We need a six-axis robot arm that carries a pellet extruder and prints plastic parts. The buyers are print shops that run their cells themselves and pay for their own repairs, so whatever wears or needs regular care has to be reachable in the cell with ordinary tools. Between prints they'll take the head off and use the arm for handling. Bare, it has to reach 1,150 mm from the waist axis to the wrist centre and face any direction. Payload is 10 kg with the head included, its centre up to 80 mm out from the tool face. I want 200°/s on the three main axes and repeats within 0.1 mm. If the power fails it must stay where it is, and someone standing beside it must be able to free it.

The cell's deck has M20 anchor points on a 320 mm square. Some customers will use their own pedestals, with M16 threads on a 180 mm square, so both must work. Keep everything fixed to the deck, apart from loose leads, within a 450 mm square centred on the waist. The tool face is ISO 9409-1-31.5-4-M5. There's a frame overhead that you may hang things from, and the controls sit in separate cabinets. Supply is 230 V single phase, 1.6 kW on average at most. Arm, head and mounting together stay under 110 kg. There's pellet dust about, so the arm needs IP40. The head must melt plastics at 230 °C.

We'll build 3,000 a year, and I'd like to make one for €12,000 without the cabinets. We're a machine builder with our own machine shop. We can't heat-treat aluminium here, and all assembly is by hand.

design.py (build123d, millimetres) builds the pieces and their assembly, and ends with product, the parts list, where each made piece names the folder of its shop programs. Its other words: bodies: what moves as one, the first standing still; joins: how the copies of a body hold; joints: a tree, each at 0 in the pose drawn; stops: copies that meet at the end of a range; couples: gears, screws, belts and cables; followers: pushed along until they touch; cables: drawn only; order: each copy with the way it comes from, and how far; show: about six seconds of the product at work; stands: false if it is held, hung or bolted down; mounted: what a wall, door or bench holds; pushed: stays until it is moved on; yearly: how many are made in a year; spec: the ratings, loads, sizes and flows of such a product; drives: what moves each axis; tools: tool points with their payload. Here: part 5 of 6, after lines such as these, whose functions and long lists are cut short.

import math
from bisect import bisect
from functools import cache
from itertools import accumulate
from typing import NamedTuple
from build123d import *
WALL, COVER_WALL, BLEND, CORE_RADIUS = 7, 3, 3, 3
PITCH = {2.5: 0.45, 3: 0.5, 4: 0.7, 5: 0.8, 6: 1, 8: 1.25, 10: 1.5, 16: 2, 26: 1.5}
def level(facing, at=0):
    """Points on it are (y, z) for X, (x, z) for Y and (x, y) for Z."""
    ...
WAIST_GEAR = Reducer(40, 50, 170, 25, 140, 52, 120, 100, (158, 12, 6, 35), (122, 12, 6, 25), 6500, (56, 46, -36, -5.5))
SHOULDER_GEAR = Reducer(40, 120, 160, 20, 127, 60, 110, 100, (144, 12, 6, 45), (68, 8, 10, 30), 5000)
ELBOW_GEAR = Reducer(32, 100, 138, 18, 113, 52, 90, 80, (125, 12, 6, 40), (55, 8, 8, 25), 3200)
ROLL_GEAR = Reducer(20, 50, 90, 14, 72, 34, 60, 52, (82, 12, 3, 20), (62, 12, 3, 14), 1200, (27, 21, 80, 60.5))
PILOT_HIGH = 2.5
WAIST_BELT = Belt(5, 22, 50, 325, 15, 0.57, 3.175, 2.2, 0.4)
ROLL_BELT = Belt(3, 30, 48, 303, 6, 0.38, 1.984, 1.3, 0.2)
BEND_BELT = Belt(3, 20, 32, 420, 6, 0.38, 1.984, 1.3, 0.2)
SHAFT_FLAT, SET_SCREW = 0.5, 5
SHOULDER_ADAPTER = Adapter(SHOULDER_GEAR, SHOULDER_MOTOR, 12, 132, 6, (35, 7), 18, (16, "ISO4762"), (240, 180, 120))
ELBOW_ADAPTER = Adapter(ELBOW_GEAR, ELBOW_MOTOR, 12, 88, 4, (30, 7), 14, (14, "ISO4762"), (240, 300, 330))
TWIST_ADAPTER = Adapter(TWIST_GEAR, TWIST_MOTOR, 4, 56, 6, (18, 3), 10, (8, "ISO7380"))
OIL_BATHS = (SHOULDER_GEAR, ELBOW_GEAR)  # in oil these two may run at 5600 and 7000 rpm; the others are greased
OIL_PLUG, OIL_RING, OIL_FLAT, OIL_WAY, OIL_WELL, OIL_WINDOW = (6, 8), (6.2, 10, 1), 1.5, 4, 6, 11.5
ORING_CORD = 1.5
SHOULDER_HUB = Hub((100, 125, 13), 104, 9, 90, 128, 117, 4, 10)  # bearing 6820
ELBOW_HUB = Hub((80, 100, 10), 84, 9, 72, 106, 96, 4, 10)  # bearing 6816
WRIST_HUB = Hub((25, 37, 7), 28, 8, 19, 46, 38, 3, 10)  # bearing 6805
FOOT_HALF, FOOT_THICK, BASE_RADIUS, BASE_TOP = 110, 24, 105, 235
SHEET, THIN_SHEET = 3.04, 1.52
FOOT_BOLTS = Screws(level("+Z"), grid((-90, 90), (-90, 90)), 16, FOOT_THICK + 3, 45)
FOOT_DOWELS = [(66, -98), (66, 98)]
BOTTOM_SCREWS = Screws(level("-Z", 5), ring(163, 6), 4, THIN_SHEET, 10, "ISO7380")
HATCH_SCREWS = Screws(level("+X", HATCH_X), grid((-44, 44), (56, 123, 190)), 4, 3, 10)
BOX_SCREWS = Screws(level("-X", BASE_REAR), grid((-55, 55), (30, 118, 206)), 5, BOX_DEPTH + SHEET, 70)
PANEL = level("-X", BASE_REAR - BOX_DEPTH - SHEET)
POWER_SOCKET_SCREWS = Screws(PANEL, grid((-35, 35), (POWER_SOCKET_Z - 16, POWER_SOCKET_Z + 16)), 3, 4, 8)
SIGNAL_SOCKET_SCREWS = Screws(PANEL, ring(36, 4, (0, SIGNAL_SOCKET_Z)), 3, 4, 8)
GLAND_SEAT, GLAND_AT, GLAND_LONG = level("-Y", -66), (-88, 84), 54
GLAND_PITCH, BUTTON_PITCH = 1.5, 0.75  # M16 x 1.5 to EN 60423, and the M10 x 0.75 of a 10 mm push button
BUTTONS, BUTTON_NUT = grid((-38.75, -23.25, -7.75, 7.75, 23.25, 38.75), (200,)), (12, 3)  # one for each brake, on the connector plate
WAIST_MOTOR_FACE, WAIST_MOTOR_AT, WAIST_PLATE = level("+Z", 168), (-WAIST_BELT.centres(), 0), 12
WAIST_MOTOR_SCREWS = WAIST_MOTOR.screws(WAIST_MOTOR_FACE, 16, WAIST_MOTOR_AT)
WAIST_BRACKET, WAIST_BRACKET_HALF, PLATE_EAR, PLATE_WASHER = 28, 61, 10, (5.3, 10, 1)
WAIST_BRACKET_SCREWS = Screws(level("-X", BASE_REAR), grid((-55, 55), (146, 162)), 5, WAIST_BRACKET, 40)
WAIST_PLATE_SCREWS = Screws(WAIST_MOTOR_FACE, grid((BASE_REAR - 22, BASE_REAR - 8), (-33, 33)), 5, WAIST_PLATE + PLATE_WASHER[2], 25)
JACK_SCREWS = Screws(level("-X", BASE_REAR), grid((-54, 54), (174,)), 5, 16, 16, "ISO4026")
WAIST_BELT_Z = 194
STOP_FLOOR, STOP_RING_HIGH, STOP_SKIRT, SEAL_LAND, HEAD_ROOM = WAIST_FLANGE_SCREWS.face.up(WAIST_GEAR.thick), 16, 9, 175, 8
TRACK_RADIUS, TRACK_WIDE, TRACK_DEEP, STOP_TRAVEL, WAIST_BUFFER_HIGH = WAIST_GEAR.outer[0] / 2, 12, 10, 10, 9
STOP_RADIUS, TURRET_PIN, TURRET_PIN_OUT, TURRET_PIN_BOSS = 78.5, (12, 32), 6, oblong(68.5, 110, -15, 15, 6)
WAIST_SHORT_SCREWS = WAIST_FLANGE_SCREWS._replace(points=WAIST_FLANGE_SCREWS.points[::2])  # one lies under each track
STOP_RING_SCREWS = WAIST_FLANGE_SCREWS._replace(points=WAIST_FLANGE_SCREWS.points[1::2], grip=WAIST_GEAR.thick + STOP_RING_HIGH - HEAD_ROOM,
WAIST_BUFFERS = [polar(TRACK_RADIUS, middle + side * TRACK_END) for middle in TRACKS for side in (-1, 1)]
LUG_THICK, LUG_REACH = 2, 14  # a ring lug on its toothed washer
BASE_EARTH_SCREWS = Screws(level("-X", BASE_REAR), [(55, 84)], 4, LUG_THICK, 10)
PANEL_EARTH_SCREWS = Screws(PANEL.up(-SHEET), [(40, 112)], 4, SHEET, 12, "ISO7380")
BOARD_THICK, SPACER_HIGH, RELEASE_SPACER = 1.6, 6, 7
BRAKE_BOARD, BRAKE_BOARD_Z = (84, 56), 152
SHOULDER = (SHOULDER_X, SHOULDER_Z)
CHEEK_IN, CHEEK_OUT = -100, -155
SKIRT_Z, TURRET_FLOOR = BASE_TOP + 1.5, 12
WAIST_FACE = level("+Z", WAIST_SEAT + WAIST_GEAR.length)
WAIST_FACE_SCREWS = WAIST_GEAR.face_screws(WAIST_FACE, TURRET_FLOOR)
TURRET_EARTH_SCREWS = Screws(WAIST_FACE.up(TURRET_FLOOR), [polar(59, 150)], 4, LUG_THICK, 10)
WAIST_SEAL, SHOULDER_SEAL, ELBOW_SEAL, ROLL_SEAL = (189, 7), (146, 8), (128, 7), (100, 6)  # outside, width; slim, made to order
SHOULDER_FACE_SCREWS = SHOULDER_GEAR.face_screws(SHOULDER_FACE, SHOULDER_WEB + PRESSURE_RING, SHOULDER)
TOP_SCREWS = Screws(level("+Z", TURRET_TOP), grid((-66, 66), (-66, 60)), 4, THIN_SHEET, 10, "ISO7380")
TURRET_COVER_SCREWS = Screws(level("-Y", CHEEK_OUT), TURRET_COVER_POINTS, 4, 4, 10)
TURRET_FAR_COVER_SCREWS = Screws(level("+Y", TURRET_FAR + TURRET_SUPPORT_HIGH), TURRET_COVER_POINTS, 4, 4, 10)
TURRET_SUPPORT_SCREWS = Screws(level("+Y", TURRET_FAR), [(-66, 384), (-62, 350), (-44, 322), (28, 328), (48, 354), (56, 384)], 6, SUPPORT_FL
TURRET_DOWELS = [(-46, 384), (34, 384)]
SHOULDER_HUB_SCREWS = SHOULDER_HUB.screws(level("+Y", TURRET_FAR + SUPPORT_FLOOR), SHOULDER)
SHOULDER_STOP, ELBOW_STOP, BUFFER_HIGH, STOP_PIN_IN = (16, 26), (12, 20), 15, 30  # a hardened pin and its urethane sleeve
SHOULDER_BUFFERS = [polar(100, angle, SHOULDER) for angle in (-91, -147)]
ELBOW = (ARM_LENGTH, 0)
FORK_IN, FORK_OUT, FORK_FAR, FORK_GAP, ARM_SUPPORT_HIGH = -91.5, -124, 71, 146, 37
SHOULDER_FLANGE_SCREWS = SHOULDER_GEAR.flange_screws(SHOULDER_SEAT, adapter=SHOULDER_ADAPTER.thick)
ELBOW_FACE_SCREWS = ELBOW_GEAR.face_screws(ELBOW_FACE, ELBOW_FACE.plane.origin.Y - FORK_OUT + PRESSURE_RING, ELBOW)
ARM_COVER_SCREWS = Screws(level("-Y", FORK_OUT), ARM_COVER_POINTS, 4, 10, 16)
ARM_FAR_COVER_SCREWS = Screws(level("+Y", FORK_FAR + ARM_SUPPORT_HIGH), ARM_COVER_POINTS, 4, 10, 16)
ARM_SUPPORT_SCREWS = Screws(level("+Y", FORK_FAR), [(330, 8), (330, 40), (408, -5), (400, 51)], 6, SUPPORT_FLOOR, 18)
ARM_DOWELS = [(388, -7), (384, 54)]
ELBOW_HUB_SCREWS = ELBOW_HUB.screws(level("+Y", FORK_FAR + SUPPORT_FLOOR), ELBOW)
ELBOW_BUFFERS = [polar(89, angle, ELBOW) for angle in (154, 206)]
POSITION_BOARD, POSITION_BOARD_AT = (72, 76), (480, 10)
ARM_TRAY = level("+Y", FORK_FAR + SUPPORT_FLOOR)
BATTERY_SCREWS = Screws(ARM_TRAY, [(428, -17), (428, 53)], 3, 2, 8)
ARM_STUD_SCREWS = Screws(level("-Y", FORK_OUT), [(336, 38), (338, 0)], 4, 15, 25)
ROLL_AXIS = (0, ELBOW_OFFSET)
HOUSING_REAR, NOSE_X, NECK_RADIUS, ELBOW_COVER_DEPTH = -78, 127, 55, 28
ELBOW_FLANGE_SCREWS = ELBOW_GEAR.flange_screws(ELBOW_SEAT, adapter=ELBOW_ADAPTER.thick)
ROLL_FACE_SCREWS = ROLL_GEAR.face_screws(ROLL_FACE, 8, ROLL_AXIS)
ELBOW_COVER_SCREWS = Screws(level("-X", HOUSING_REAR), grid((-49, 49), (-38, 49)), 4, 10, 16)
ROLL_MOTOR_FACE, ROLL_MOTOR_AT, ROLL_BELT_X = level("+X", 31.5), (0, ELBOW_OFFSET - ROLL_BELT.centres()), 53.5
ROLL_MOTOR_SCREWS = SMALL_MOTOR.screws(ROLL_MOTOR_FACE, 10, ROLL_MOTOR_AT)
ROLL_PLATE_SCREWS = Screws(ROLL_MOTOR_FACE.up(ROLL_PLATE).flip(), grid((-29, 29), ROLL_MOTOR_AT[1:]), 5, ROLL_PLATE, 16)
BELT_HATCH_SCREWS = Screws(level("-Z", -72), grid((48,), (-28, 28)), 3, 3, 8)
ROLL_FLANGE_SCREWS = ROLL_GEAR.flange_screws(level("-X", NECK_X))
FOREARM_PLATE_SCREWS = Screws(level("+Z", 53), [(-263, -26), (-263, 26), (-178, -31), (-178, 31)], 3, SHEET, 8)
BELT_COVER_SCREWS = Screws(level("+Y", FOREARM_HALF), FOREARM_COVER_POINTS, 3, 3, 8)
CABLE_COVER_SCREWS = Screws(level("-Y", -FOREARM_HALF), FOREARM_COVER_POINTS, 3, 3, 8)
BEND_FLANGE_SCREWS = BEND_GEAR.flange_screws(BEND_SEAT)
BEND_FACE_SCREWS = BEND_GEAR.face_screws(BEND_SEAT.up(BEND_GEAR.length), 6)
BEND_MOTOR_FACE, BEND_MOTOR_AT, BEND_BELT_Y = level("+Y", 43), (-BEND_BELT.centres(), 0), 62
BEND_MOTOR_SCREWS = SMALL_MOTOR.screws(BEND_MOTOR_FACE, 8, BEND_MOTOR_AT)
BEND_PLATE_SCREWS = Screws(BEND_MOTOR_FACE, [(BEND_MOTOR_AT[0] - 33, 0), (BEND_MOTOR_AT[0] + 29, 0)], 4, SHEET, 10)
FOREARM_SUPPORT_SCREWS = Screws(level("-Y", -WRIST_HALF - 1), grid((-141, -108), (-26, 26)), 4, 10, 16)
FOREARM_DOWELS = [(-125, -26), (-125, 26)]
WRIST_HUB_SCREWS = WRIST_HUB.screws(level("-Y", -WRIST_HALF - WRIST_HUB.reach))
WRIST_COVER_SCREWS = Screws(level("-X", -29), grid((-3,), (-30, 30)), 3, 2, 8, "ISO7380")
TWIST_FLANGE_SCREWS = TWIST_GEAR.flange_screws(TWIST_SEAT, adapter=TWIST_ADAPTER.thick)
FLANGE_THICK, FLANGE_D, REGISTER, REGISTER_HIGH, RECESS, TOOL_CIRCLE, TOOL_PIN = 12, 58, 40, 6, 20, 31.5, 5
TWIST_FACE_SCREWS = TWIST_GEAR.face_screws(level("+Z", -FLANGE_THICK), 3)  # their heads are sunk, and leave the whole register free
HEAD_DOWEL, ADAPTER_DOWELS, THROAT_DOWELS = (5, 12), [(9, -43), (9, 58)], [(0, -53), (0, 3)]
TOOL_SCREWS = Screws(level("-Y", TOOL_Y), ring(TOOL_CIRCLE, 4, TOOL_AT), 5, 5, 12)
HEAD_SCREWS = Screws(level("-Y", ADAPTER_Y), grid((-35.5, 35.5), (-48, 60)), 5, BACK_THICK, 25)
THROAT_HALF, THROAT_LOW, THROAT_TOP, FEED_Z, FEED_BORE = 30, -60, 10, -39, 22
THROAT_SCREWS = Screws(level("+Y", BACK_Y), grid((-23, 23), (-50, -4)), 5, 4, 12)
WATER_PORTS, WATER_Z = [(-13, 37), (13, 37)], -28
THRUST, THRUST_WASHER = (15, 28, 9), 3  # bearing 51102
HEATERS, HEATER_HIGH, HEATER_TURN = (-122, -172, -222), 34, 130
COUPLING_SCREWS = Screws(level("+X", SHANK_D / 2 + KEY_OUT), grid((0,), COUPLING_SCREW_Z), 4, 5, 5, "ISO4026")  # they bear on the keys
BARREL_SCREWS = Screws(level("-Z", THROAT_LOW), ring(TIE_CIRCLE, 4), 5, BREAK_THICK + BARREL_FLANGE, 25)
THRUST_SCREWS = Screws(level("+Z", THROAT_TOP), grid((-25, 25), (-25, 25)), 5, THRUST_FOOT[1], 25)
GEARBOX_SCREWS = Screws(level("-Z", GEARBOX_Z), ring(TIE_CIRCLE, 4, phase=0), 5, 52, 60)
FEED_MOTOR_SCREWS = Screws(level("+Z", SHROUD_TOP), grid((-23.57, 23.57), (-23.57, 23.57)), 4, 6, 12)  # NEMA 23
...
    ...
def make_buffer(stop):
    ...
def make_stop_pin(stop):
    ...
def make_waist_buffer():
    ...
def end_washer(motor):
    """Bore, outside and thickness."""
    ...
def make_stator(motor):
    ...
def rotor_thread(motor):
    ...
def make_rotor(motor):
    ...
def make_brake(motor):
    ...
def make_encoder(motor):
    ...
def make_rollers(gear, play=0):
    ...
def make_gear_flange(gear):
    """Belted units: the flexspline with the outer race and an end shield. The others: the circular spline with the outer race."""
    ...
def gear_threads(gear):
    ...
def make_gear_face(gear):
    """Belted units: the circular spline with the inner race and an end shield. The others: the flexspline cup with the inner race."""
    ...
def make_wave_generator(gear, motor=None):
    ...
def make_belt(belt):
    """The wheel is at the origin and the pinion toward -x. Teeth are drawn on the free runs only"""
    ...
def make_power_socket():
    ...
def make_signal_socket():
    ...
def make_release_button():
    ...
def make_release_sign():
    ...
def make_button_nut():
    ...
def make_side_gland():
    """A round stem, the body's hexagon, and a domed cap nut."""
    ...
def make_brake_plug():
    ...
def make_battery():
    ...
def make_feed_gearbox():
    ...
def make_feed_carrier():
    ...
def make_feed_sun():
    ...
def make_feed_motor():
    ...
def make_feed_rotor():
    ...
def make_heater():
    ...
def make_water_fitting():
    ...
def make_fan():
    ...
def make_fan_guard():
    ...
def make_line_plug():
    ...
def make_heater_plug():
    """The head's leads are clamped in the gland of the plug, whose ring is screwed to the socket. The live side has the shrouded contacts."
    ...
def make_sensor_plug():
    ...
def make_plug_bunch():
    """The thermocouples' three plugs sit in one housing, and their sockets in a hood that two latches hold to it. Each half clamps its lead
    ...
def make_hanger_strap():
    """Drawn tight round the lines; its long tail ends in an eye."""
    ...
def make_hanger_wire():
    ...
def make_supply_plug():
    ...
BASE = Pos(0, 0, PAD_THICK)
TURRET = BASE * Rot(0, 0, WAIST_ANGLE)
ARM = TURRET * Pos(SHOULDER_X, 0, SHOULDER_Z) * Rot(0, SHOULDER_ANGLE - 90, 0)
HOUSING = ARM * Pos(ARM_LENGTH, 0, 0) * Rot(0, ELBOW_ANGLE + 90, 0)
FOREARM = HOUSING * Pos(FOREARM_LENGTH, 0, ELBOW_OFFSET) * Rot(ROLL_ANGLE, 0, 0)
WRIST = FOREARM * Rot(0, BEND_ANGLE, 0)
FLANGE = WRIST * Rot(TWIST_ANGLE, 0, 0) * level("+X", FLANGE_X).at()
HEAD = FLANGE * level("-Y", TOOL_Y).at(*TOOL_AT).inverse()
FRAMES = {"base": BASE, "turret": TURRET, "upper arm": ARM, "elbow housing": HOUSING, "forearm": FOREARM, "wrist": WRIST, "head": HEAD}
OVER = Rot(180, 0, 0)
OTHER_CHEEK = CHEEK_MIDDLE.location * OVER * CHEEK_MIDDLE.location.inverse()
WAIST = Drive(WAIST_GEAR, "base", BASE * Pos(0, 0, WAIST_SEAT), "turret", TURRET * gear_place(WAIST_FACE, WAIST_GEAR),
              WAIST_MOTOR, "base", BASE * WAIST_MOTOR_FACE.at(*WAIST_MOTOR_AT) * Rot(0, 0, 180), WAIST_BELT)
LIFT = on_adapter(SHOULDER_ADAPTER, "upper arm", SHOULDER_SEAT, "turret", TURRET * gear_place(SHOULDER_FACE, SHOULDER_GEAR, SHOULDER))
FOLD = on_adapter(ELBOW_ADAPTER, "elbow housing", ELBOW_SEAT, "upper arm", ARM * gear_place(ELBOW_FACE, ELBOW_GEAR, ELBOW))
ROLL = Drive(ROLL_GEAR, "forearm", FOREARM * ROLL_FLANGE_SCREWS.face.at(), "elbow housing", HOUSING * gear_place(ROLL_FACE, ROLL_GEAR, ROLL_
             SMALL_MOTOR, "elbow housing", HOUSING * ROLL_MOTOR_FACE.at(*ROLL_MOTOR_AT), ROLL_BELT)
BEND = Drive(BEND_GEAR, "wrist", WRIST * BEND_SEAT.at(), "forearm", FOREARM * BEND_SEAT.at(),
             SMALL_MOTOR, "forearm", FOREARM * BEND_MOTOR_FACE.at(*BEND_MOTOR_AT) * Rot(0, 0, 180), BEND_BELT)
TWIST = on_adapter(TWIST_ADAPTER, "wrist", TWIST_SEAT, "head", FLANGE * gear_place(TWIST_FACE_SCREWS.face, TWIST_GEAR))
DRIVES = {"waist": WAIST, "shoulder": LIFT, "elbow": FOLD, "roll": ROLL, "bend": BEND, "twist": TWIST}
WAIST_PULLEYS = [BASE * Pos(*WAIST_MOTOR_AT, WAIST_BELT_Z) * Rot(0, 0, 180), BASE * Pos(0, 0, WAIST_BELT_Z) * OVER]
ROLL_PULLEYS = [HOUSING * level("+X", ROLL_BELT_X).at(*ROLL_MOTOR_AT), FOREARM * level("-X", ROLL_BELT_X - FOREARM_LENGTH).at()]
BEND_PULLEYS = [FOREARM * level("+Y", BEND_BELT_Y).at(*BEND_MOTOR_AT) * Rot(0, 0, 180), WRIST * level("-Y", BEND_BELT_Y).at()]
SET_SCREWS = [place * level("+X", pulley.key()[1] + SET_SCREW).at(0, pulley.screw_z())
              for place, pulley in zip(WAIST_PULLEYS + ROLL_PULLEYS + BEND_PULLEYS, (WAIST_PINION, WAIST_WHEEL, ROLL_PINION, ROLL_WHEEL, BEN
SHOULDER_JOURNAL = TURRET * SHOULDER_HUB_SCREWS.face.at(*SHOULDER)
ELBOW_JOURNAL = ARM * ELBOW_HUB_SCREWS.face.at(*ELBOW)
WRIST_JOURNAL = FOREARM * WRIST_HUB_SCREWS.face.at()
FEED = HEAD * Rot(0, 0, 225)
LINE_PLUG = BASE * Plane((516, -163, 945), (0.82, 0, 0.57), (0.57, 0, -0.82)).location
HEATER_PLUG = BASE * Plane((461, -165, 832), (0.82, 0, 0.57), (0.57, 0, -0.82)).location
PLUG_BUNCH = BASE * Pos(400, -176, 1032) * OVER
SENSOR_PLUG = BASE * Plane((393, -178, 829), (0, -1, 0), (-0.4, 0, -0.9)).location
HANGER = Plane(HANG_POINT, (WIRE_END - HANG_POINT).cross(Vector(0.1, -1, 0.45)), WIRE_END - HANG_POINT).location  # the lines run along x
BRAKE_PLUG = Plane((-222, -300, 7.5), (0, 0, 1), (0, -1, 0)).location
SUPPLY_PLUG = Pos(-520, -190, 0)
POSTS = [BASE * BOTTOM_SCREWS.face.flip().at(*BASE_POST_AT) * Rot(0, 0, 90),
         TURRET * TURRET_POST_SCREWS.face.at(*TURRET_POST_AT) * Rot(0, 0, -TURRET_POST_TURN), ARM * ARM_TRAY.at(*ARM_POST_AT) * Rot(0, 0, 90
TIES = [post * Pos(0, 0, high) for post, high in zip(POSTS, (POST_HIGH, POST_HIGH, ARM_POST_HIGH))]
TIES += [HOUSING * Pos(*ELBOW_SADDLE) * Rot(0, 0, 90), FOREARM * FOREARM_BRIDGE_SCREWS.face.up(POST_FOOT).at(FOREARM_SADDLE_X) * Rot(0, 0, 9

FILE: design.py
# name: body, place on it; the lead leaves along x
LUGS = {"Base": ("base", BASE_EARTH_SCREWS.face.at(*BASE_EARTH_SCREWS.points[0]) * Rot(0, 0, 90)),
        "Panel": ("base", PANEL_EARTH_SCREWS.face.flip().at(*PANEL_EARTH_SCREWS.points[0]) * Rot(0, 0, -90)),
        "Barrel": ("head", BARREL_EARTH_SCREWS.face.at(*BARREL_EARTH_SCREWS.points[0]) * Rot(0, 0, -120)),
        "Throat": ("head", THROAT_EARTH_SCREWS.face.at(*THROAT_EARTH_SCREWS.points[0]) * Rot(0, 0, -70)),
        "Turret": ("turret", TURRET_EARTH_SCREWS.face.at(*TURRET_EARTH_SCREWS.points[0]))}
CLIPS = [FOREARM * WRIST_CLIP_SCREWS.face.at(*WRIST_CLIP_SCREWS.points[0]) * Rot(0, 0, 90), HEAD * HEATER_CLIP_SCREWS.face.at(*HEATER_CLIP_SCREWS.points[0])]

# name: body, frame, screws
FASTENINGS = {
    "Foot bolt": ("base", BASE, FOOT_BOLTS),
    "Bottom plate screw": ("base", BASE, BOTTOM_SCREWS),
    "Hatch screw": ("base", BASE, HATCH_SCREWS),
    "Connector box screw": ("base", BASE, BOX_SCREWS),
    "Power socket screw": ("base", BASE, POWER_SOCKET_SCREWS),
    "Signal socket screw": ("base", BASE, SIGNAL_SOCKET_SCREWS),
    "Release board screw": ("base", BASE, BRAKE_BOARD_SCREWS),
    "Base earth screw": ("base", BASE, BASE_EARTH_SCREWS),
    "Panel earth screw": ("base", BASE, PANEL_EARTH_SCREWS),
    "Base post screw": ("base", BASE, BASE_POST_SCREWS),
    "Waist flange screw": ("base", BASE, WAIST_SHORT_SCREWS),
    "Stop ring screw": ("base", BASE, STOP_RING_SCREWS),
    "Waist motor screw": ("base", BASE, WAIST_MOTOR_SCREWS),
    "Waist plate screw": ("base", BASE, WAIST_PLATE_SCREWS),
    "Waist bracket screw": ("base", BASE, WAIST_BRACKET_SCREWS),
    "Belt jack screw": ("base", BASE, JACK_SCREWS),
    "Turret earth screw": ("turret", TURRET, TURRET_EARTH_SCREWS),
    "Waist face screw": ("turret", TURRET, WAIST_FACE_SCREWS),
    "Turret plate screw": ("turret", TURRET, TOP_SCREWS),
    "Turret cover screw": ("turret", TURRET, TURRET_COVER_SCREWS),
    "Turret support screw": ("turret", TURRET, TURRET_SUPPORT_SCREWS),
    "Turret support cover screw": ("turret", TURRET, TURRET_FAR_COVER_SCREWS),
    "Turret post screw": ("turret", TURRET, TURRET_POST_SCREWS),
    "Shoulder hub screw": ("turret", TURRET, SHOULDER_HUB_SCREWS),
    "Shoulder face screw": ("turret", TURRET, SHOULDER_FACE_SCREWS),
    "Shoulder flange screw": ("upper arm", ARM, SHOULDER_FLANGE_SCREWS),
    "Shoulder motor screw": ("upper arm", LIFT.flange, SHOULDER_ADAPTER.motor_screws()),
    "Shoulder shaft screw": ("shoulder rotor", LIFT.flange, SHOULDER_ADAPTER.shaft_screws()),
    "Arm cover screw": ("upper arm", ARM, ARM_COVER_SCREWS),
    "Arm cover end screw": ("upper arm", ARM, ARM_STUD_SCREWS),
    "Arm support screw": ("upper arm", ARM, ARM_SUPPORT_SCREWS),
    "Arm support cover screw": ("upper arm", ARM, ARM_FAR_COVER_SCREWS),
    "Position board screw": ("upper arm", ARM, POSITION_BOARD_SCREWS),
    "Arm post screw": ("upper arm", ARM, ARM_POST_SCREWS),
    "Battery screw": ("upper arm", ARM, BATTERY_SCREWS),
    "Elbow hub screw": ("upper arm", ARM, ELBOW_HUB_SCREWS),
    "Elbow face screw": ("upper arm", ARM, ELBOW_FACE_SCREWS),
    "Elbow flange screw": ("elbow housing", HOUSING, ELBOW_FLANGE_SCREWS),
    "Elbow motor screw": ("elbow housing", FOLD.flange, ELBOW_ADAPTER.motor_screws()),
    "Elbow shaft screw": ("elbow rotor", FOLD.flange, ELBOW_ADAPTER.shaft_screws()),
    "Elbow cover screw": ("elbow housing", HOUSING, ELBOW_COVER_SCREWS),
    "Elbow bridge screw": ("elbow housing", HOUSING, ELBOW_BRIDGE_SCREWS),
    "Belt hatch screw": ("elbow housing", HOUSING, BELT_HATCH_SCREWS),

    "Roll face screw": ("elbow housing", HOUSING, ROLL_FACE_SCREWS),
    "Roll motor screw": ("elbow housing", HOUSING, ROLL_MOTOR_SCREWS),
    "Roll plate screw": ("elbow housing", HOUSING, ROLL_PLATE_SCREWS),
    "Roll flange screw": ("forearm", FOREARM, ROLL_FLANGE_SCREWS),
    "Forearm plate screw": ("forearm", FOREARM, FOREARM_PLATE_SCREWS),
    "Belt cover screw": ("forearm", FOREARM, BELT_COVER_SCREWS),
    "Cable cover screw": ("forearm", FOREARM, CABLE_COVER_SCREWS),
    "Forearm support screw": ("forearm", FOREARM, FOREARM_SUPPORT_SCREWS),
    "Forearm bridge screw": ("forearm", FOREARM, FOREARM_BRIDGE_SCREWS),
    "Wrist clip screw": ("forearm", FOREARM, WRIST_CLIP_SCREWS),
    "Wrist hub screw": ("forearm", FOREARM, WRIST_HUB_SCREWS),
    "Bend face screw": ("forearm", FOREARM, BEND_FACE_SCREWS),
    "Bend motor screw": ("forearm", FOREARM, BEND_MOTOR_SCREWS),
    "Bend plate screw": ("forearm", FOREARM, BEND_PLATE_SCREWS),
    "Bend flange screw": ("wrist", WRIST, BEND_FLANGE_SCREWS),
    "Wrist cover screw": ("wrist", WRIST, WRIST_COVER_SCREWS),
    "Twist flange screw": ("wrist", WRIST, TWIST_FLANGE_SCREWS),
    "Twist motor screw": ("wrist", TWIST.flange, TWIST_ADAPTER.motor_screws()),
    "Twist shaft screw": ("twist rotor", TWIST.flange, TWIST_ADAPTER.shaft_screws()),
    "Twist face screw": ("head", FLANGE, TWIST_FACE_SCREWS),
    "Tool screw": ("head", HEAD, TOOL_SCREWS),
    "Back plate screw": ("head", HEAD, HEAD_SCREWS),
    "Throat screw": ("head", HEAD, THROAT_SCREWS),
    "Barrel screw": ("head", HEAD, BARREL_SCREWS),
    "Thrust housing screw": ("head", HEAD, THRUST_SCREWS),
    "Feed gearbox screw": ("head", HEAD, GEARBOX_SCREWS),
    "Feed motor screw": ("head", HEAD, FEED_MOTOR_SCREWS),
    "Barrel earth screw": ("head", HEAD, BARREL_EARTH_SCREWS),
    "Throat earth screw": ("head", HEAD, THROAT_EARTH_SCREWS),
    "Heater clip screw": ("head", HEAD, HEATER_CLIP_SCREWS),
    "Chute screw": ("head", HEAD, CHUTE_SCREWS),
    "Hopper screw": ("head", HEAD, HOPPER_SCREWS),
    "Left shroud screw": ("head", HEAD, SHROUD_SCREWS[0]),
    "Right shroud screw": ("head", HEAD, SHROUD_SCREWS[1]),
    "Coupling screw": ("feed screw", FEED, COUPLING_SCREWS),
    "Fan screw": ("head", HEAD, FAN_SCREWS),
}


def fastened(name):
    _, frame, screws = FASTENINGS[name]
    return [frame * place * make_screw(screws.standard, screws.m, screws.length) for place in screws.places()]


def spread(frame, face, points, piece):
    return [frame * face.at(*point) * piece for point in points]


def bearing(journal, hub, inner):
    return journal * Pos(0, 0, -hub.reach - hub.bearing[2]) * make_bearing_ring(hub.bearing, inner)


def shaft_seal(drive, adapter):
    return drive.flange * Pos(0, 0, -3 - adapter.seal[1]) * make_lip_seal(adapter.motor.land, *adapter.seal)


def shaft_washer(drive, adapter):
    return drive.flange * adapter.shaft_screws().face.at() * make_ring(*end_washer(adapter.motor))


def oil_rings(drive, adapter):
    return [drive.flange * port.at() * make_ring(*OIL_RING) for port in adapter.oil_ports()]


def oil_plugs(drive, adapter):
    return [drive.flange * port.at() * make_screw("ISO4762", *OIL_PLUG) for port in adapter.oil_ports(OIL_RING[2])]


def tied_at(point, way, across):
    return HEAD * Plane(point, across, way).location


def o_ring(drive):
    return drive.flange * Pos(0, 0, -0.4 * ORING_CORD) * make_o_ring(drive.gear.pilot)


if __name__ == "__main__":
    assembly = Compound(children=[
        BASE * make_pad(),  # Pad-1
        BASE * make_base(),  # Base-1
        BASE * make_bottom_plate(),  # Bottom plate-1
        BASE * make_base_hatch(),  # Base hatch-1
        BASE * make_connector_box(),  # Connector box-1
        BASE * make_connector_plate(),  # Connector plate-1
        BASE * make_power_socket(),  # Power socket-1
        BASE * make_signal_socket(),  # Signal socket-1
        BASE * make_waist_motor_bracket(),  # Waist motor bracket-1
        BASE * make_waist_motor_plate(),  # Waist motor plate-1
        BASE * STOP_FLOOR.at() * make_stop_ring(),  # Stop ring-1
        BASE * STOP_FLOOR.up(STOP_RING_HIGH).at() * make_stop_collar(),  # Stop collar-1
        TURRET * make_turret(),  # Turret-1
        TURRET * make_turret_plate(),  # Turret plate-1
        TURRET * make_shoulder_pressure_ring(),  # Shoulder pressure ring-1
        TURRET * make_turret_cover(),  # Turret cover-1
        TURRET * make_turret_support(),  # Turret support-1
        TURRET * OTHER_CHEEK * make_turret_cover(),  # Turret support cover-1
        ARM * make_upper_arm(),  # Upper arm-1
        ARM * make_elbow_pressure_ring(),  # Elbow pressure ring-1
        ARM * make_arm_cover(),  # Arm cover-1
        ARM * make_arm_support(),  # Arm support-1
        ARM * make_arm_support_cover(),  # Arm support cover-1
        ARM * make_battery(),  # Battery-1
        HOUSING * make_elbow_housing(),  # Elbow housing-1
        HOUSING * make_elbow_cover(),  # Elbow cover-1
        HOUSING * make_belt_hatch(),  # Belt hatch-1
        HOUSING * make_roll_motor_plate(),  # Roll motor plate-1
        FOREARM * make_forearm(),  # Forearm-1
        FOREARM * make_forearm_support(),  # Forearm support-1
        FOREARM * make_forearm_plate(),  # Forearm plate-1
        FOREARM * make_belt_cover(),  # Belt cover-1
        FOREARM * make_cable_cover(),  # Cable cover-1
        FOREARM * make_bend_motor_plate(),  # Bend motor plate-1
        WRIST * make_wrist_body(),  # Wrist body-1
        WRIST * make_wrist_cover(),  # Wrist cover-1
        FLANGE * make_tool_flange(),  # Tool flange-1
        LIFT.flange * make_shoulder_adapter(),  # Shoulder adapter-1
        FOLD.flange * make_elbow_adapter(),  # Elbow adapter-1
        TWIST.flange * make_twist_adapter(),  # Twist adapter-1
        SHOULDER_JOURNAL * make_shoulder_hub(),  # Shoulder hub-1
        ELBOW_JOURNAL * make_elbow_hub(),  # Elbow hub-1
        WRIST_JOURNAL * make_wrist_hub(),  # Wrist hub-1
        WRIST_JOURNAL * make_wrist_cable_bush(),  # Wrist cable bush-1
        HEAD * make_tool_adapter(),  # Tool adapter-1
        HEAD * make_back_plate(),  # Back plate-1
        HEAD * make_throat(),  # Throat-1
        HEAD * make_feed_liner(),  # Feed liner-1
        HEAD * make_thrust_housing(),  # Thrust housing-1
        HEAD * make_heat_break(),  # Heat break-1
        HEAD * make_barrel(),  # Barrel-1
        HEAD * make_nozzle(),  # Nozzle-1
        HEAD * make_shroud(),  # Shroud-1
        HEAD * CHUTE_WAY * make_chute(),  # Chute-1
        HEAD * HOPPER_WAY * make_hopper(),  # Hopper-1
        HEAD * CHUTE_MOUTH.at() * make_hopper_flange(),  # Hopper flange-1
        HEAD * make_feed_gearbox(),  # Feed gearbox-1
        HEAD * make_feed_motor(),  # Feed motor-1
        HEAD * make_fan(),  # Fan-1
        HEAD * make_fan_guard(),  # Fan guard-1
        HEAD * make_edge_guard(),  # Edge guard-1
        FEED * make_feed_screw(),  # Feed screw-1
        FEED * make_feed_key(),  # Feed key-1
        FEED * make_coupling(),  # Coupling-1
        FEED * make_feed_carrier(),  # Feed carrier-1
        FEED * make_feed_sun(),  # Feed sun-1
        FEED * make_feed_rotor(),  # Feed rotor-1
        LINE_PLUG * make_line_plug(),  # Line plug-1
        HEATER_PLUG * make_heater_plug(),  # Heater plug-1
        SENSOR_PLUG * make_sensor_plug(),  # Sensor plug-1
        PLUG_BUNCH * make_plug_bunch(),  # Plug bunch-1
        BASE * HANGER * make_hanger_strap(),  # Hanger strap-1
        BASE * HANGER * make_hanger_wire(),  # Hanger wire-1
        SUPPLY_PLUG * make_supply_plug(),  # Supply plug-1
        BRAKE_PLUG * make_brake_plug(),  # Brake plug-1
        WAIST.place * make_stator(WAIST.motor),  # Waist stator-1
        WAIST.place * make_rotor(WAIST.motor),  # Waist rotor-1
        WAIST.place * make_brake(WAIST.motor),  # Waist brake-1
        WAIST.place * make_encoder(WAIST.motor),  # Waist encoder-1
        WAIST.flange * make_gear_flange(WAIST.gear),  # Waist flexspline-1
        WAIST.flange * make_rollers(WAIST.gear),  # Waist crossed roller bearing-1
        WAIST.face * make_gear_face(WAIST.gear),  # Waist circular spline-1
        WAIST.flange * make_wave_generator(WAIST.gear),  # Waist wave generator-1
        WAIST_PULLEYS[0] * make_waist_motor_pulley(),  # Waist motor pulley-1
        WAIST_PULLEYS[1] * make_waist_input_pulley(),  # Waist input pulley-1
        LIFT.place * make_stator(LIFT.motor),  # Shoulder stator-1
        LIFT.place * make_rotor(LIFT.motor),  # Shoulder rotor-1
        LIFT.place * make_brake(LIFT.motor),  # Shoulder brake-1
        LIFT.place * make_encoder(LIFT.motor),  # Shoulder encoder-1
        LIFT.flange * make_gear_flange(LIFT.gear),  # Shoulder circular spline-1
        LIFT.flange * make_rollers(LIFT.gear),  # Shoulder crossed roller bearing-1
        LIFT.face * make_gear_face(LIFT.gear),  # Shoulder flexspline-1
        LIFT.flange * Rot(0, 0, 180) * make_wave_generator(LIFT.gear, LIFT.motor),  # Shoulder wave generator-1
        shaft_seal(LIFT, SHOULDER_ADAPTER),  # Shoulder shaft seal-1
        o_ring(LIFT),  # Shoulder O-ring-1
        shaft_washer(LIFT, SHOULDER_ADAPTER),  # Shoulder shaft washer-1
        *oil_rings(LIFT, SHOULDER_ADAPTER),  # Shoulder oil plug washer
        *oil_plugs(LIFT, SHOULDER_ADAPTER),  # Shoulder oil plug
        FOLD.place * make_stator(FOLD.motor),  # Elbow stator-1
        FOLD.place * make_rotor(FOLD.motor),  # Elbow rotor-1
        FOLD.place * make_brake(FOLD.motor),  # Elbow brake-1
        FOLD.place * make_encoder(FOLD.motor),  # Elbow encoder-1
        FOLD.flange * make_gear_flange(FOLD.gear),  # Elbow circular spline-1
        FOLD.flange * make_rollers(FOLD.gear),  # Elbow crossed roller bearing-1
        FOLD.face * make_gear_face(FOLD.gear),  # Elbow flexspline-1
        FOLD.flange * Rot(0, 0, 180) * make_wave_generator(FOLD.gear, FOLD.motor),  # Elbow wave generator-1
        shaft_seal(FOLD, ELBOW_ADAPTER),  # Elbow shaft seal-1
        o_ring(FOLD),  # Elbow O-ring-1
        shaft_washer(FOLD, ELBOW_ADAPTER),  # Elbow shaft washer-1
        *oil_rings(FOLD, ELBOW_ADAPTER),  # Elbow oil plug washer
        *oil_plugs(FOLD, ELBOW_ADAPTER),  # Elbow oil plug
        ROLL.place * make_stator(ROLL.motor),  # Roll stator-1
        ROLL.place * make_rotor(ROLL.motor),  # Roll rotor-1
        ROLL.place * make_brake(ROLL.motor),  # Roll brake-1
        ROLL.place * make_encoder(ROLL.motor),  # Roll encoder-1
        ROLL.flange * make_gear_flange(ROLL.gear),  # Roll flexspline-1
        ROLL.flange * make_rollers(ROLL.gear),  # Roll crossed roller bearing-1
        ROLL.face * make_gear_face(ROLL.gear),  # Roll circular spline-1
        ROLL.flange * make_wave_generator(ROLL.gear),  # Roll wave generator-1
        ROLL_PULLEYS[0] * make_roll_motor_pulley(),  # Roll motor pulley-1
        ROLL_PULLEYS[1] * make_roll_input_pulley(),  # Roll input pulley-1
        BEND.place * make_stator(BEND.motor),  # Bend stator-1
        BEND.place * make_rotor(BEND.motor),  # Bend rotor-1
        BEND.place * make_brake(BEND.motor),  # Bend brake-1
        BEND.place * make_encoder(BEND.motor),  # Bend encoder-1
        BEND.flange * make_gear_flange(BEND.gear),  # Bend flexspline-1
        BEND.flange * make_rollers(BEND.gear),  # Bend crossed roller bearing-1
        BEND.face * make_gear_face(BEND.gear),  # Bend circular spline-1
        BEND.flange * make_wave_generator(BEND.gear),  # Bend wave generator-1
        BEND_PULLEYS[0] * make_bend_motor_pulley(),  # Bend motor pulley-1
        BEND_PULLEYS[1] * make_bend_input_pulley(),  # Bend input pulley-1
        TWIST.place * make_stator(TWIST.motor),  # Twist stator-1
        TWIST.place * make_rotor(TWIST.motor),  # Twist rotor-1
        TWIST.place * make_brake(TWIST.motor),  # Twist brake-1
        TWIST.place * make_encoder(TWIST.motor),  # Twist encoder-1
        TWIST.flange * make_gear_flange(TWIST.gear),  # Twist circular spline-1
        TWIST.flange * make_rollers(TWIST.gear),  # Twist crossed roller bearing-1
        TWIST.face * make_gear_face(TWIST.gear),  # Twist flexspline-1
        TWIST.flange * Rot(0, 0, 180) * make_wave_generator(TWIST.gear, TWIST.motor),  # Twist wave generator-1
        shaft_seal(TWIST, TWIST_ADAPTER),  # Twist shaft seal-1
        o_ring(TWIST),  # Twist O-ring-1
        shaft_washer(TWIST, TWIST_ADAPTER),  # Twist shaft washer-1
        BASE * Pos(0, 0, WAIST_BELT_Z) * make_belt(WAIST_BELT),  # Waist belt-1
        HOUSING * level("+X", ROLL_BELT_X).at(*ROLL_AXIS) * Rot(0, 0, 90) * make_belt(ROLL_BELT),  # Roll belt-1
        FOREARM * level("+Y", BEND_BELT_Y).at() * make_belt(BEND_BELT),  # Bend belt-1
        *[place * make_screw("ISO4026", WAIST_WHEEL.m, SET_SCREW) for place in SET_SCREWS[0:2]],  # Waist set screw
        *[place * make_screw("ISO4026", ROLL_WHEEL.m, SET_SCREW) for place in SET_SCREWS[2:4]],  # Roll set screw
        *[place * make_screw("ISO4026", BEND_WHEEL.m, SET_SCREW) for place in SET_SCREWS[4:6]],  # Bend set screw
        WAIST.face * Pos(0, 0, WAIST_GEAR.length + PILOT_HIGH) * make_waist_sleeve(),  # Waist sleeve-1
        ROLL.flange * Pos(0, 0, -PILOT_HIGH) * OVER * make_roll_sleeve(),  # Roll sleeve-1
        bearing(SHOULDER_JOURNAL, SHOULDER_HUB, True),  # Shoulder bearing inner ring-1
        bearing(SHOULDER_JOURNAL, SHOULDER_HUB, False),  # Shoulder bearing outer ring-1
        bearing(ELBOW_JOURNAL, ELBOW_HUB, True),  # Elbow bearing inner ring-1
        bearing(ELBOW_JOURNAL, ELBOW_HUB, False),  # Elbow bearing outer ring-1
        bearing(WRIST_JOURNAL, WRIST_HUB, True),  # Wrist bearing inner ring-1
        bearing(WRIST_JOURNAL, WRIST_HUB, False),  # Wrist bearing outer ring-1
        TURRET * Pos(0, 0, SKIRT_Z) * make_lip_seal(SEAL_LAND, *WAIST_SEAL),  # Waist seal-1
        TURRET * level("-Y", CHEEK_IN - WALL).at(*SHOULDER) * make_lip_seal(SHOULDER_GEAR.body, *SHOULDER_SEAL),  # Shoulder seal-1
        ARM * level("-Y", FORK_IN).at(*ELBOW) * make_lip_seal(ELBOW_GEAR.body, *ELBOW_SEAL),  # Elbow seal-1
        HOUSING * level("-X", NOSE_X).at(*ROLL_AXIS) * make_lip_seal(ROLL_GEAR.flange, *ROLL_SEAL),  # Roll seal-1
        *spread(TURRET, level("+Y", CHEEK_IN), SHOULDER_BUFFERS, make_buffer(SHOULDER_STOP)),  # Shoulder buffer
        *spread(ARM, level("+Y", FORK_IN), ELBOW_BUFFERS, make_buffer(ELBOW_STOP)),  # Elbow buffer
        *spread(TURRET, level("+Y", CHEEK_IN - STOP_PIN_IN), SHOULDER_BUFFERS, make_stop_pin(SHOULDER_STOP)),  # Shoulder stop pin
        *spread(ARM, level("+Y", FORK_IN - STOP_PIN_IN), ELBOW_BUFFERS, make_stop_pin(ELBOW_STOP)),  # Elbow stop pin
        *spread(BASE, STOP_FLOOR.up(STOP_RING_HIGH - TRACK_DEEP), WAIST_BUFFERS, make_waist_buffer()),  # Waist buffer
        TURRET * WAIST_FACE.up(-TURRET_PIN_OUT).at(STOP_RADIUS) * make_dowel(*TURRET_PIN),  # Waist stop pin-1
        *spread(BASE, WAIST_MOTOR_FACE.up(WAIST_PLATE), WAIST_PLATE_SCREWS.points, make_ring(*PLATE_WASHER)),  # Waist plate washer
        *[place * make_harness_post() for place in POSTS[:2]],  # Harness post
        POSTS[2] * make_arm_harness_post(),  # Arm harness post-1
        HOUSING * make_elbow_harness_bridge(),  # Elbow harness bridge-1
        FOREARM * make_forearm_harness_bridge(),  # Forearm harness bridge-1
        *[place * make_cable_tie(*HARNESS_HALF) for place in TIES[:2]],  # Cable tie
        TIES[2] * make_cable_tie(*ARM_HARNESS_HALF),  # Arm cable tie-1
        TIES[3] * make_cable_tie(*ELBOW_HARNESS_HALF),  # Elbow cable tie-1
        TIES[4] * make_cable_tie(*ROLL_HARNESS_HALF),  # Forearm cable tie-1
        WRIST * make_wrist_tie(),  # Wrist cable tie-1
        *[tied_at(*station) * make_bundle_tie(PAIR_APART, 6) for station in (TIED_HOSES, TIED_CABLES)],  # Pair tie
        tied_at(*TIED_LEADS) * Rot(0, 0, 90) * make_bundle_tie(0, 11),  # Lead tie-1
        *[place * make_cable_clip() for place in CLIPS],  # Cable clip
        *[FRAMES[body] * place * make_earth_lug() for body, place in LUGS.values()],  # Earth lug
        *spread(BASE, BOTTOM_SCREWS.face.flip().up(POST_FOOT), BASE_POST_SCREWS.points, make_lock_nut(4)),  # Base post nut
        BASE * LUGS["Panel"][1] * Pos(0, 0, LUG_THICK) * make_lock_nut(4),  # Panel earth nut-1
        *spread(BASE, FLOOR.up(FOOT_THICK), FOOT_BOLTS.points, make_ring(17, 30, 3)),  # Foot washer
        *spread(BASE, FLOOR.up(-11), FOOT_DOWELS, make_dowel(8, 20)),  # Foot dowel
        *spread(TURRET, TURRET_SUPPORT_SCREWS.face.up(-6), TURRET_DOWELS, make_dowel(6, 12)),  # Turret dowel

        *spread(ARM, ARM_SUPPORT_SCREWS.face.up(-6), ARM_DOWELS, make_dowel(6, 12)),  # Arm dowel
        *spread(FOREARM, FOREARM_SUPPORT_SCREWS.face.up(-5), FOREARM_DOWELS, make_dowel(4, 10)),  # Forearm dowel
        FLANGE * Pos(TOOL_CIRCLE / 2, 0, -6) * make_dowel(TOOL_PIN, 12),  # Tool dowel-1
        *spread(HEAD, HEAD_SCREWS.face.up(-HEAD_DOWEL[1] / 2), ADAPTER_DOWELS, make_dowel(*HEAD_DOWEL)),  # Adapter dowel
        *spread(HEAD, THROAT_SCREWS.face.up(-HEAD_DOWEL[1] / 2), THROAT_DOWELS, make_dowel(*HEAD_DOWEL)),  # Throat dowel
        BASE * GLAND_SEAT.at(*GLAND_AT) * make_side_gland(),  # Side gland-1
        *spread(BASE, PANEL, BUTTONS, make_release_button()),  # Release button
        *spread(BASE, PANEL.up(-SHEET).flip(), BUTTONS, make_button_nut()),  # Release button nut
        BASE * make_release_sign(),  # Release sign-1
        BASE * BRAKE_BOARD_SCREWS.face.up(RELEASE_SPACER).at(0, BRAKE_BOARD_Z) * make_brake_release_board(),  # Brake release board-1
        ARM * ARM_TRAY.up(SPACER_HIGH).at(*POSITION_BOARD_AT) * make_position_board(),  # Position board-1
        *spread(BASE, *BRAKE_BOARD_SCREWS[:2], make_ring(3.2, 6, RELEASE_SPACER)),  # Release board spacer
        *spread(ARM, *POSITION_BOARD_SCREWS[:2], make_ring(3.2, 6, SPACER_HIGH)),  # Position board spacer
        HEAD * Pos(0, 0, THROAT_TOP + 1) * make_ring(*THRUST[:2], THRUST[2] - THRUST_WASHER),  # Thrust bearing shaft ring-1
        HEAD * Pos(0, 0, THROAT_TOP + 1 + THRUST[2] - THRUST_WASHER) * make_ring(THRUST[0] + 1, THRUST[1], THRUST_WASHER),  # Thrust bearing housing ring-1
        *[HEAD * Pos(0, 0, z) * Rot(0, 0, HEATER_TURN - 180) * make_heater() for z in HEATERS],  # Band heater
        *spread(HEAD, FLOOR.up(THROAT_TOP), WATER_PORTS, make_water_fitting()),  # Water fitting
        HEAD * level("-X", -THROAT_HALF).at(WATER_PORTS[0][1], WATER_Z) * make_screw("ISO4026", 5, 6),  # Water plug-1
        *spread(HEAD, FAN_SCREWS.face.flip().up(THIN_SHEET), FAN_SCREWS.points, make_lock_nut(3)),  # Fan nut
        *spread(HEAD, CHUTE_MOUTH.flip(), HOPPER_SCREWS.points, make_insert()),  # Hopper insert
        *fastened("Foot bolt"),  # Foot bolt
        *fastened("Bottom plate screw"),  # Bottom plate screw
        *fastened("Hatch screw"),  # Hatch screw
        *fastened("Connector box screw"),  # Connector box screw
        *fastened("Power socket screw"),  # Power socket screw
        *fastened("Signal socket screw"),  # Signal socket screw
        *fastened("Release board screw"),  # Release board screw
        *fastened("Base earth screw"),  # Base earth screw
        *fastened("Panel earth screw"),  # Panel earth screw
        *fastened("Base post screw"),  # Base post screw
        *fastened("Waist flange screw"),  # Waist flange screw
        *fastened("Stop ring screw"),  # Stop ring screw
        *fastened("Waist motor screw"),  # Waist motor screw
        *fastened("Waist plate screw"),  # Waist plate screw
        *fastened("Waist bracket screw"),  # Waist bracket screw
        *fastened("Belt jack screw"),  # Belt jack screw
        *fastened("Turret earth screw"),  # Turret earth screw
        *fastened("Waist face screw"),  # Waist face screw
        *fastened("Turret plate screw"),  # Turret plate screw
        *fastened("Turret cover screw"),  # Turret cover screw
        *fastened("Turret support screw"),  # Turret support screw
        *fastened("Turret support cover screw"),  # Turret support cover screw
        *fastened("Turret post screw"),  # Turret post screw
        *fastened("Shoulder hub screw"),  # Shoulder hub screw
        *fastened("Shoulder face screw"),  # Shoulder face screw
        *fastened("Shoulder flange screw"),  # Shoulder flange screw
        *fastened("Shoulder motor screw"),  # Shoulder motor screw
        *fastened("Shoulder shaft screw"),  # Shoulder shaft screw
        *fastened("Arm cover screw"),  # Arm cover screw
        *fastened("Arm cover end screw"),  # Arm cover end screw
        *fastened("Arm support screw"),  # Arm support screw
        *fastened("Arm support cover screw"),  # Arm support cover screw
        *fastened("Position board screw"),  # Position board screw
        *fastened("Arm post screw"),  # Arm post screw
        *fastened("Battery screw"),  # Battery screw
        *fastened("Elbow hub screw"),  # Elbow hub screw
        *fastened("Elbow face screw"),  # Elbow face screw
        *fastened("Elbow flange screw"),  # Elbow flange screw
        *fastened("Elbow motor screw"),  # Elbow motor screw
        *fastened("Elbow shaft screw"),  # Elbow shaft screw
        *fastened("Elbow cover screw"),  # Elbow cover screw
        *fastened("Elbow bridge screw"),  # Elbow bridge screw
        *fastened("Belt hatch screw"),  # Belt hatch screw
        *fastened("Roll face screw"),  # Roll face screw
        *fastened("Roll motor screw"),  # Roll motor screw
        *fastened("Roll plate screw"),  # Roll plate screw
        *fastened("Roll flange screw"),  # Roll flange screw
        *fastened("Forearm plate screw"),  # Forearm plate screw
        *fastened("Belt cover screw"),  # Belt cover screw
        *fastened("Cable cover screw"),  # Cable cover screw
        *fastened("Forearm support screw"),  # Forearm support screw
        *fastened("Forearm bridge screw"),  # Forearm bridge screw
        *fastened("Wrist clip screw"),  # Wrist clip screw
        *fastened("Wrist hub screw"),  # Wrist hub screw
        *fastened("Bend face screw"),  # Bend face screw
        *fastened("Bend motor screw"),  # Bend motor screw
        *fastened("Bend plate screw"),  # Bend plate screw
        *fastened("Bend flange screw"),  # Bend flange screw
        *fastened("Wrist cover screw"),  # Wrist cover screw
        *fastened("Twist flange screw"),  # Twist flange screw
        *fastened("Twist motor screw"),  # Twist motor screw
        *fastened("Twist shaft screw"),  # Twist shaft screw
        *fastened("Twist face screw"),  # Twist face screw
        *fastened("Tool screw"),  # Tool screw
        *fastened("Back plate screw"),  # Back plate screw
        *fastened("Throat screw"),  # Throat screw
        *fastened("Barrel screw"),  # Barrel screw
        *fastened("Thrust housing screw"),  # Thrust housing screw
        *fastened("Feed gearbox screw"),  # Feed gearbox screw
        *fastened("Feed motor screw"),  # Feed motor screw
        *fastened("Barrel earth screw"),  # Barrel earth screw
        *fastened("Throat earth screw"),  # Throat earth screw
        *fastened("Heater clip screw"),  # Heater clip screw
        *fastened("Chute screw"),  # Chute screw
        *fastened("Hopper screw"),  # Hopper screw
        *fastened("Left shroud screw"),  # Left shroud screw
        *fastened("Right shroud screw"),  # Right shroud screw
        *fastened("Coupling screw"),  # Coupling screw
        *fastened("Fan screw"),  # Fan screw
    ])


# ================================================================ the product
COUNTS = {name: len(screws.points) for name, (_, _, screws) in FASTENINGS.items()} | {
    "Foot washer": 4, "Foot dowel": 2, "Turret dowel": 2, "Arm dowel": 2, "Forearm dowel": 2, "Shoulder buffer": 2, "Elbow buffer": 2,
    "Release board spacer": 4, "Position board spacer": 4, "Band heater": 3, "Water fitting": 2, "Hopper insert": 4, "Fan nut": 2,
    "Shoulder stop pin": 2, "Elbow stop pin": 2, "Waist plate washer": 4, "Base post nut": 2, "Waist buffer": len(WAIST_BUFFERS),
    "Shoulder oil plug": 3, "Elbow oil plug": 3, "Shoulder oil plug washer": 3, "Elbow oil plug washer": 3,
    "Adapter dowel": 2, "Throat dowel": 2, "Pair tie": 2, "Release button": len(BUTTONS), "Release button nut": len(BUTTONS)}


def copies(*names):
    return [f"{name}-{k + 1}" for name in names for k in range(COUNTS.get(name, 1))]


def spot(frame, *point):
    return [round(v, 3) for v in (frame * Pos(*point)).position]


def heading(frame, *way):
    return [round(v, 6) for v in ((frame * Pos(*way)).position - frame.position).normalized()]


def made(material, finish, *names):
    return {name: {"folder": name.lower().replace(" ", "_"), "material": material, "finish": finish} for name in names}


def bought(what, finish, grams, **more):
    return {"bought": what, "finish": finish, "grams": round(grams, 1), **more}


def threads(*sets):
    return [{"male": False, "d": holes.d, "pitch": holes.pitch(), "from": spot(holes.top.at(*point), 0, 0, 0),
             "to": spot(holes.top.at(*point), 0, 0, -holes.depth)} for holes in sets for point in holes.points]


def stud(m, length, fine=0):
    return [{"male": True, "d": m, "pitch": fine or PITCH[m], "from": [0, 0, 0], "to": [0, 0, -length]}]


def motor_parts(axis):
    return [f"{axis.title()} {part}" for part in ("stator", "rotor", "brake", "encoder")]


def gear_parts(axis):
    """Flange part, rollers, face part, wave generator."""
    flange, face = ("flexspline", "circular spline") if DRIVES[axis].belt else ("circular spline", "flexspline")
    return [f"{axis.title()} {part}" for part in (flange, "crossed roller bearing", face, "wave generator")]


def drive_pieces(axis):
    gear, motor, belt, name = DRIVES[axis].gear, DRIVES[axis].motor, DRIVES[axis].belt, axis.title()
    servo = (f"AC servo motor {motor.watts} W 200 V 3000 rpm ({motor.top_rpm} at most), frame {motor.side}, with 24 V brake {motor.brake_torque} N m, "
             f"absolute encoder and shaft to order: {motor.out} long, ground land d {motor.land} up to {motor.shoulder} from the face, "
             f"keyed end d {motor.shaft}, tapped M{motor.end_thread}")
    unit = f"strain wave reducer size {gear.size}, ratio {gear.ratio}:1, high-torque series, with crossed roller bearing" + ", in oil" * (gear in OIL_BATHS)
    pieces = {part: bought(servo, finish, share * motor.grams)
              for part, finish, share in zip(motor_parts(axis), ("black paint", "steel", "dark grey paint", "black plastic"), (0.54, 0.24, 0.2, 0.02))}
    shares = (0.34, 0.01, 0.47, 0.18) if belt else (0.5, 0.015, 0.335, 0.15)
    pieces |= {part: bought(unit, "steel", share * gear.grams) for part, share in zip(gear_parts(axis), shares)}
    pieces[gear_parts(axis)[2]]["threads"] = threads(gear_threads(gear))
    pieces[motor_parts(axis)[1]]["threads"] = threads(rotor_thread(motor))
    if belt:
        return pieces | {f"{name} belt": bought(f"toothed belt HTD {belt.length}-{belt.pitch}M-{belt.width}", "black rubber", belt.width * 1.3, material="rubber CR")}
    return pieces | {f"{name} O-ring": {"bought": f"ORING {gear.pilot}x{ORING_CORD}"},
                     f"{name} shaft washer": bought("shaft end washer {:g} x {:g} x {:g}".format(*end_washer(motor)), "steel", motor.shaft ** 3 / 500)}


def lip_seal(shaft, size, rubber="NBR"):
    return bought(f"radial lip seal {shaft} x {size[0]} x {size[1]}", "black rubber", shaft / 5, material=f"rubber {rubber}")


def hardened_pin(d, length):
    return bought(f"hardened dowel pin ISO 8734, {d} x {length}", "steel", 0.0061 * d * d * length)


WHITE, BLUE = "#eeeeea paint", "#0d4fa8 paint"
DRY_SCREWS = ["Foot bolt", "Base post screw", "Fan screw", *(f"{name} earth screw" for name in LUGS)]  # preload, lock nuts or toothed washers keep these
PATCHED_SCREWS = [f"{name} screw" for name in ("Hatch", "Connector box", "Turret cover", "Turret support cover", "Arm cover", "Arm cover end",
                                               "Arm support cover", "Elbow cover", "Belt hatch", "Belt cover", "Cable cover", "Wrist cover",
                                               "Chute", "Hopper")]  # they touch PC or ABS, and go in dry
LOCKS = dict.fromkeys(DRY_SCREWS, "") | dict.fromkeys(PATCHED_SCREWS, " with nylon patch")
pieces = {
    **made("aluminium A356", WHITE, "Base", "Turret", "Turret support", "Upper arm", "Arm support", "Elbow housing", "Forearm", "Wrist body"),
    **made("PC-ABS V0", WHITE, "Base hatch", "Connector box", "Turret cover", "Arm cover", "Arm support cover", "Elbow cover",
           "Belt cover", "Cable cover", "Belt hatch", "Wrist cover"),
    "Turret support cover": made("PC-ABS V0", WHITE, "Turret cover")["Turret cover"],
    **made("ABS", "black plastic", "Hopper", "Hopper flange"), **made("PC", "light grey plastic", "Chute"),
    **made("PA6", "light grey plastic", "Harness post", "Arm harness post", "Elbow harness bridge", "Forearm harness bridge"),
    **made("aluminium 5052-H32", WHITE, "Bottom plate", "Turret plate", "Forearm plate", "Connector plate"),
    **made("aluminium 5052-H32", BLUE, "Shroud"), **made("mild steel S235", BLUE, "Pad"),
    **made("mild steel S235", "zinc steel", "Roll motor plate", "Bend motor plate"),
    **made("aluminium 6061-T6", WHITE, "Forearm support", "Twist adapter"), **made("aluminium 6061-T6", BLUE, "Back plate"),
    **made("aluminium 6061-T6", "aluminium", "Shoulder adapter", "Elbow adapter", "Waist motor plate", "Tool adapter", "Throat", "Thrust housing",
           "Waist motor bracket", "Waist sleeve", "Roll sleeve", *(f"{axis} {end} pulley" for axis in ("Waist", "Roll", "Bend") for end in ("motor", "input"))),
    **made("steel C45", "blackened steel", "Shoulder hub", "Elbow hub", "Wrist hub", "Coupling", "Shoulder pressure ring", "Elbow pressure ring"),
    **made("alloy steel 42CrMo4", "blackened steel", "Tool flange", "Stop ring", "Stop collar"),
    **made("alloy steel 42CrMo4", "blackened steel", "Feed screw", "Feed liner", "Barrel"),
    **made("brass C360", "brass", "Nozzle"), **made("stainless steel 303", "stainless steel", "Heat break"),
    **made("FR4", "FR4", "Position board", "Brake release board"),
    **{name: piece for axis in DRIVES for name, piece in drive_pieces(axis).items()},
    **{name: {"bought": f"{screws.standard} M{screws.m}x{screws.length}" + LOCKS.get(name, " with thread lock")}
       for name, (_, _, screws) in FASTENINGS.items()},
    **{f"{axis} set screw": {"bought": f"ISO4026 M{pulley.m}x{SET_SCREW} with thread lock"}
       for axis, pulley in (("Waist", WAIST_WHEEL), ("Roll", ROLL_WHEEL), ("Bend", BEND_WHEEL))},
    **{f"Shoulder bearing {part} ring": bought("sealed ball bearing 6820, 100 x 125 x 13", "steel", 155) for part in ("inner", "outer")},
    **{f"Elbow bearing {part} ring": bought("sealed ball bearing 6816, 80 x 100 x 10", "steel", 75) for part in ("inner", "outer")},
    **{f"Wrist bearing {part} ring": {"bought": "BEARING 6805"} for part in ("inner", "outer")},
    **{f"Thrust bearing {part} ring": bought("thrust ball bearing 51102", "steel", 12) for part in ("shaft", "housing")},
    "Waist seal": lip_seal(SEAL_LAND, WAIST_SEAL), "Shoulder seal": lip_seal(SHOULDER_GEAR.body, SHOULDER_SEAL),
    "Elbow seal": lip_seal(ELBOW_GEAR.body, ELBOW_SEAL), "Roll seal": lip_seal(ROLL_GEAR.flange, ROLL_SEAL),
    **{f"{axis} shaft seal": lip_seal(adapter.motor.land, adapter.seal, "FKM")
       for axis, adapter in (("Shoulder", SHOULDER_ADAPTER), ("Elbow", ELBOW_ADAPTER), ("Twist", TWIST_ADAPTER))},
    **{f"{axis} buffer": bought(f"urethane buffer sleeve {pin} x {sleeve} x {BUFFER_HIGH}, 95 Shore A", "black rubber", pin / 3, material="TPU")
       for axis, (pin, sleeve) in (("Shoulder", SHOULDER_STOP), ("Elbow", ELBOW_STOP))},
    "Waist buffer": bought(f"urethane buffer {TRACK_WIDE} x {WAIST_BUFFER_HIGH}, 95 Shore A", "black rubber", 1, material="TPU"),
    "Waist stop pin": hardened_pin(*TURRET_PIN), "Shoulder stop pin": hardened_pin(SHOULDER_STOP[0], STOP_PIN_IN + BUFFER_HIGH),
    "Elbow stop pin": hardened_pin(ELBOW_STOP[0], STOP_PIN_IN + BUFFER_HIGH),
    **{f"{axis} oil plug": {"bought": "ISO4762 M{}x{}".format(*OIL_PLUG), "finish": "zinc steel"} for axis in ("Shoulder", "Elbow")},
    **{f"{axis} oil plug washer": bought("aluminium sealing washer DIN 7603 A, 6 x 10 x 1", "aluminium", 0.1) for axis in ("Shoulder", "Elbow")},
    **{f"{host} dowel": {"bought": "ISO2338 {}x{}".format(*HEAD_DOWEL)} for host in ("Adapter", "Throat")},
    "Waist plate washer": {"bought": "ISO7089 M5"}, "Feed key": bought("parallel key DIN 6885 A, 5 x 5 x 14", "steel", 3),
    "Earth lug": bought("ring lug M4 for 1.5 mm2, with toothed washer", "brass", 1),
    **{name: bought("cable tie 4.8 x 120", "black plastic", 1, material="PA6") for name in ("Cable tie", "Arm cable tie", "Elbow cable tie", "Forearm cable tie")},
    "Wrist cable tie": bought("cable tie 3.6 x 200, heat-stabilised", "black plastic", 1, material="PA6"),
    **{f"{lines} tie": bought("cable tie 3.6 x 100", "black plastic", 0.5, material="PA6") for lines in ("Pair", "Lead")},
    "Cable clip": bought("P-clip 8 mm, with silicone lining", "stainless steel", 3),
    "Edge guard": bought("clip-on edge guard for 1.5 mm sheet", "black rubber", 1, material="silicone"),
    "Foot washer": {"bought": "ISO7089 M16"}, "Foot dowel": {"bought": "ISO2338 8x20"}, "Turret dowel": {"bought": "ISO2338 6x12"},
    "Arm dowel": {"bought": "ISO2338 6x12"}, "Forearm dowel": {"bought": "ISO2338 4x10"}, "Tool dowel": {"bought": "ISO2338 5x12"},
    "Water plug": {"bought": "ISO4026 M5x6 stainless A2", "finish": "stainless steel"}, "Hopper insert": {"bought": "INSERT M4x6"},
    **{f"{board} board spacer": bought(f"spacer sleeve 3.2 x 6 x {high}", "brass", 1) for board, high in (("Release", RELEASE_SPACER), ("Position", SPACER_HIGH))},
    "Fan nut": {"bought": "ISO10511 M3"}, "Base post nut": {"bought": "ISO10511 M4"}, "Panel earth nut": {"bought": "ISO10511 M4"},
    "Wrist cable bush": bought("cable bush 19 x 19, nylon", "black plastic", 1, material="PA6"),
    "Power socket": bought("rectangular motor connector 400 V 25 A, 24 poles and earth", "grey paint", 160),
    "Signal socket": bought("round signal connector M23, 17 poles", "steel", 45),
    "Release button": bought("brake release push button M10 x 0.75 with guard, 24 V", "steel", 8, threads=stud(10, 10, BUTTON_PITCH)),
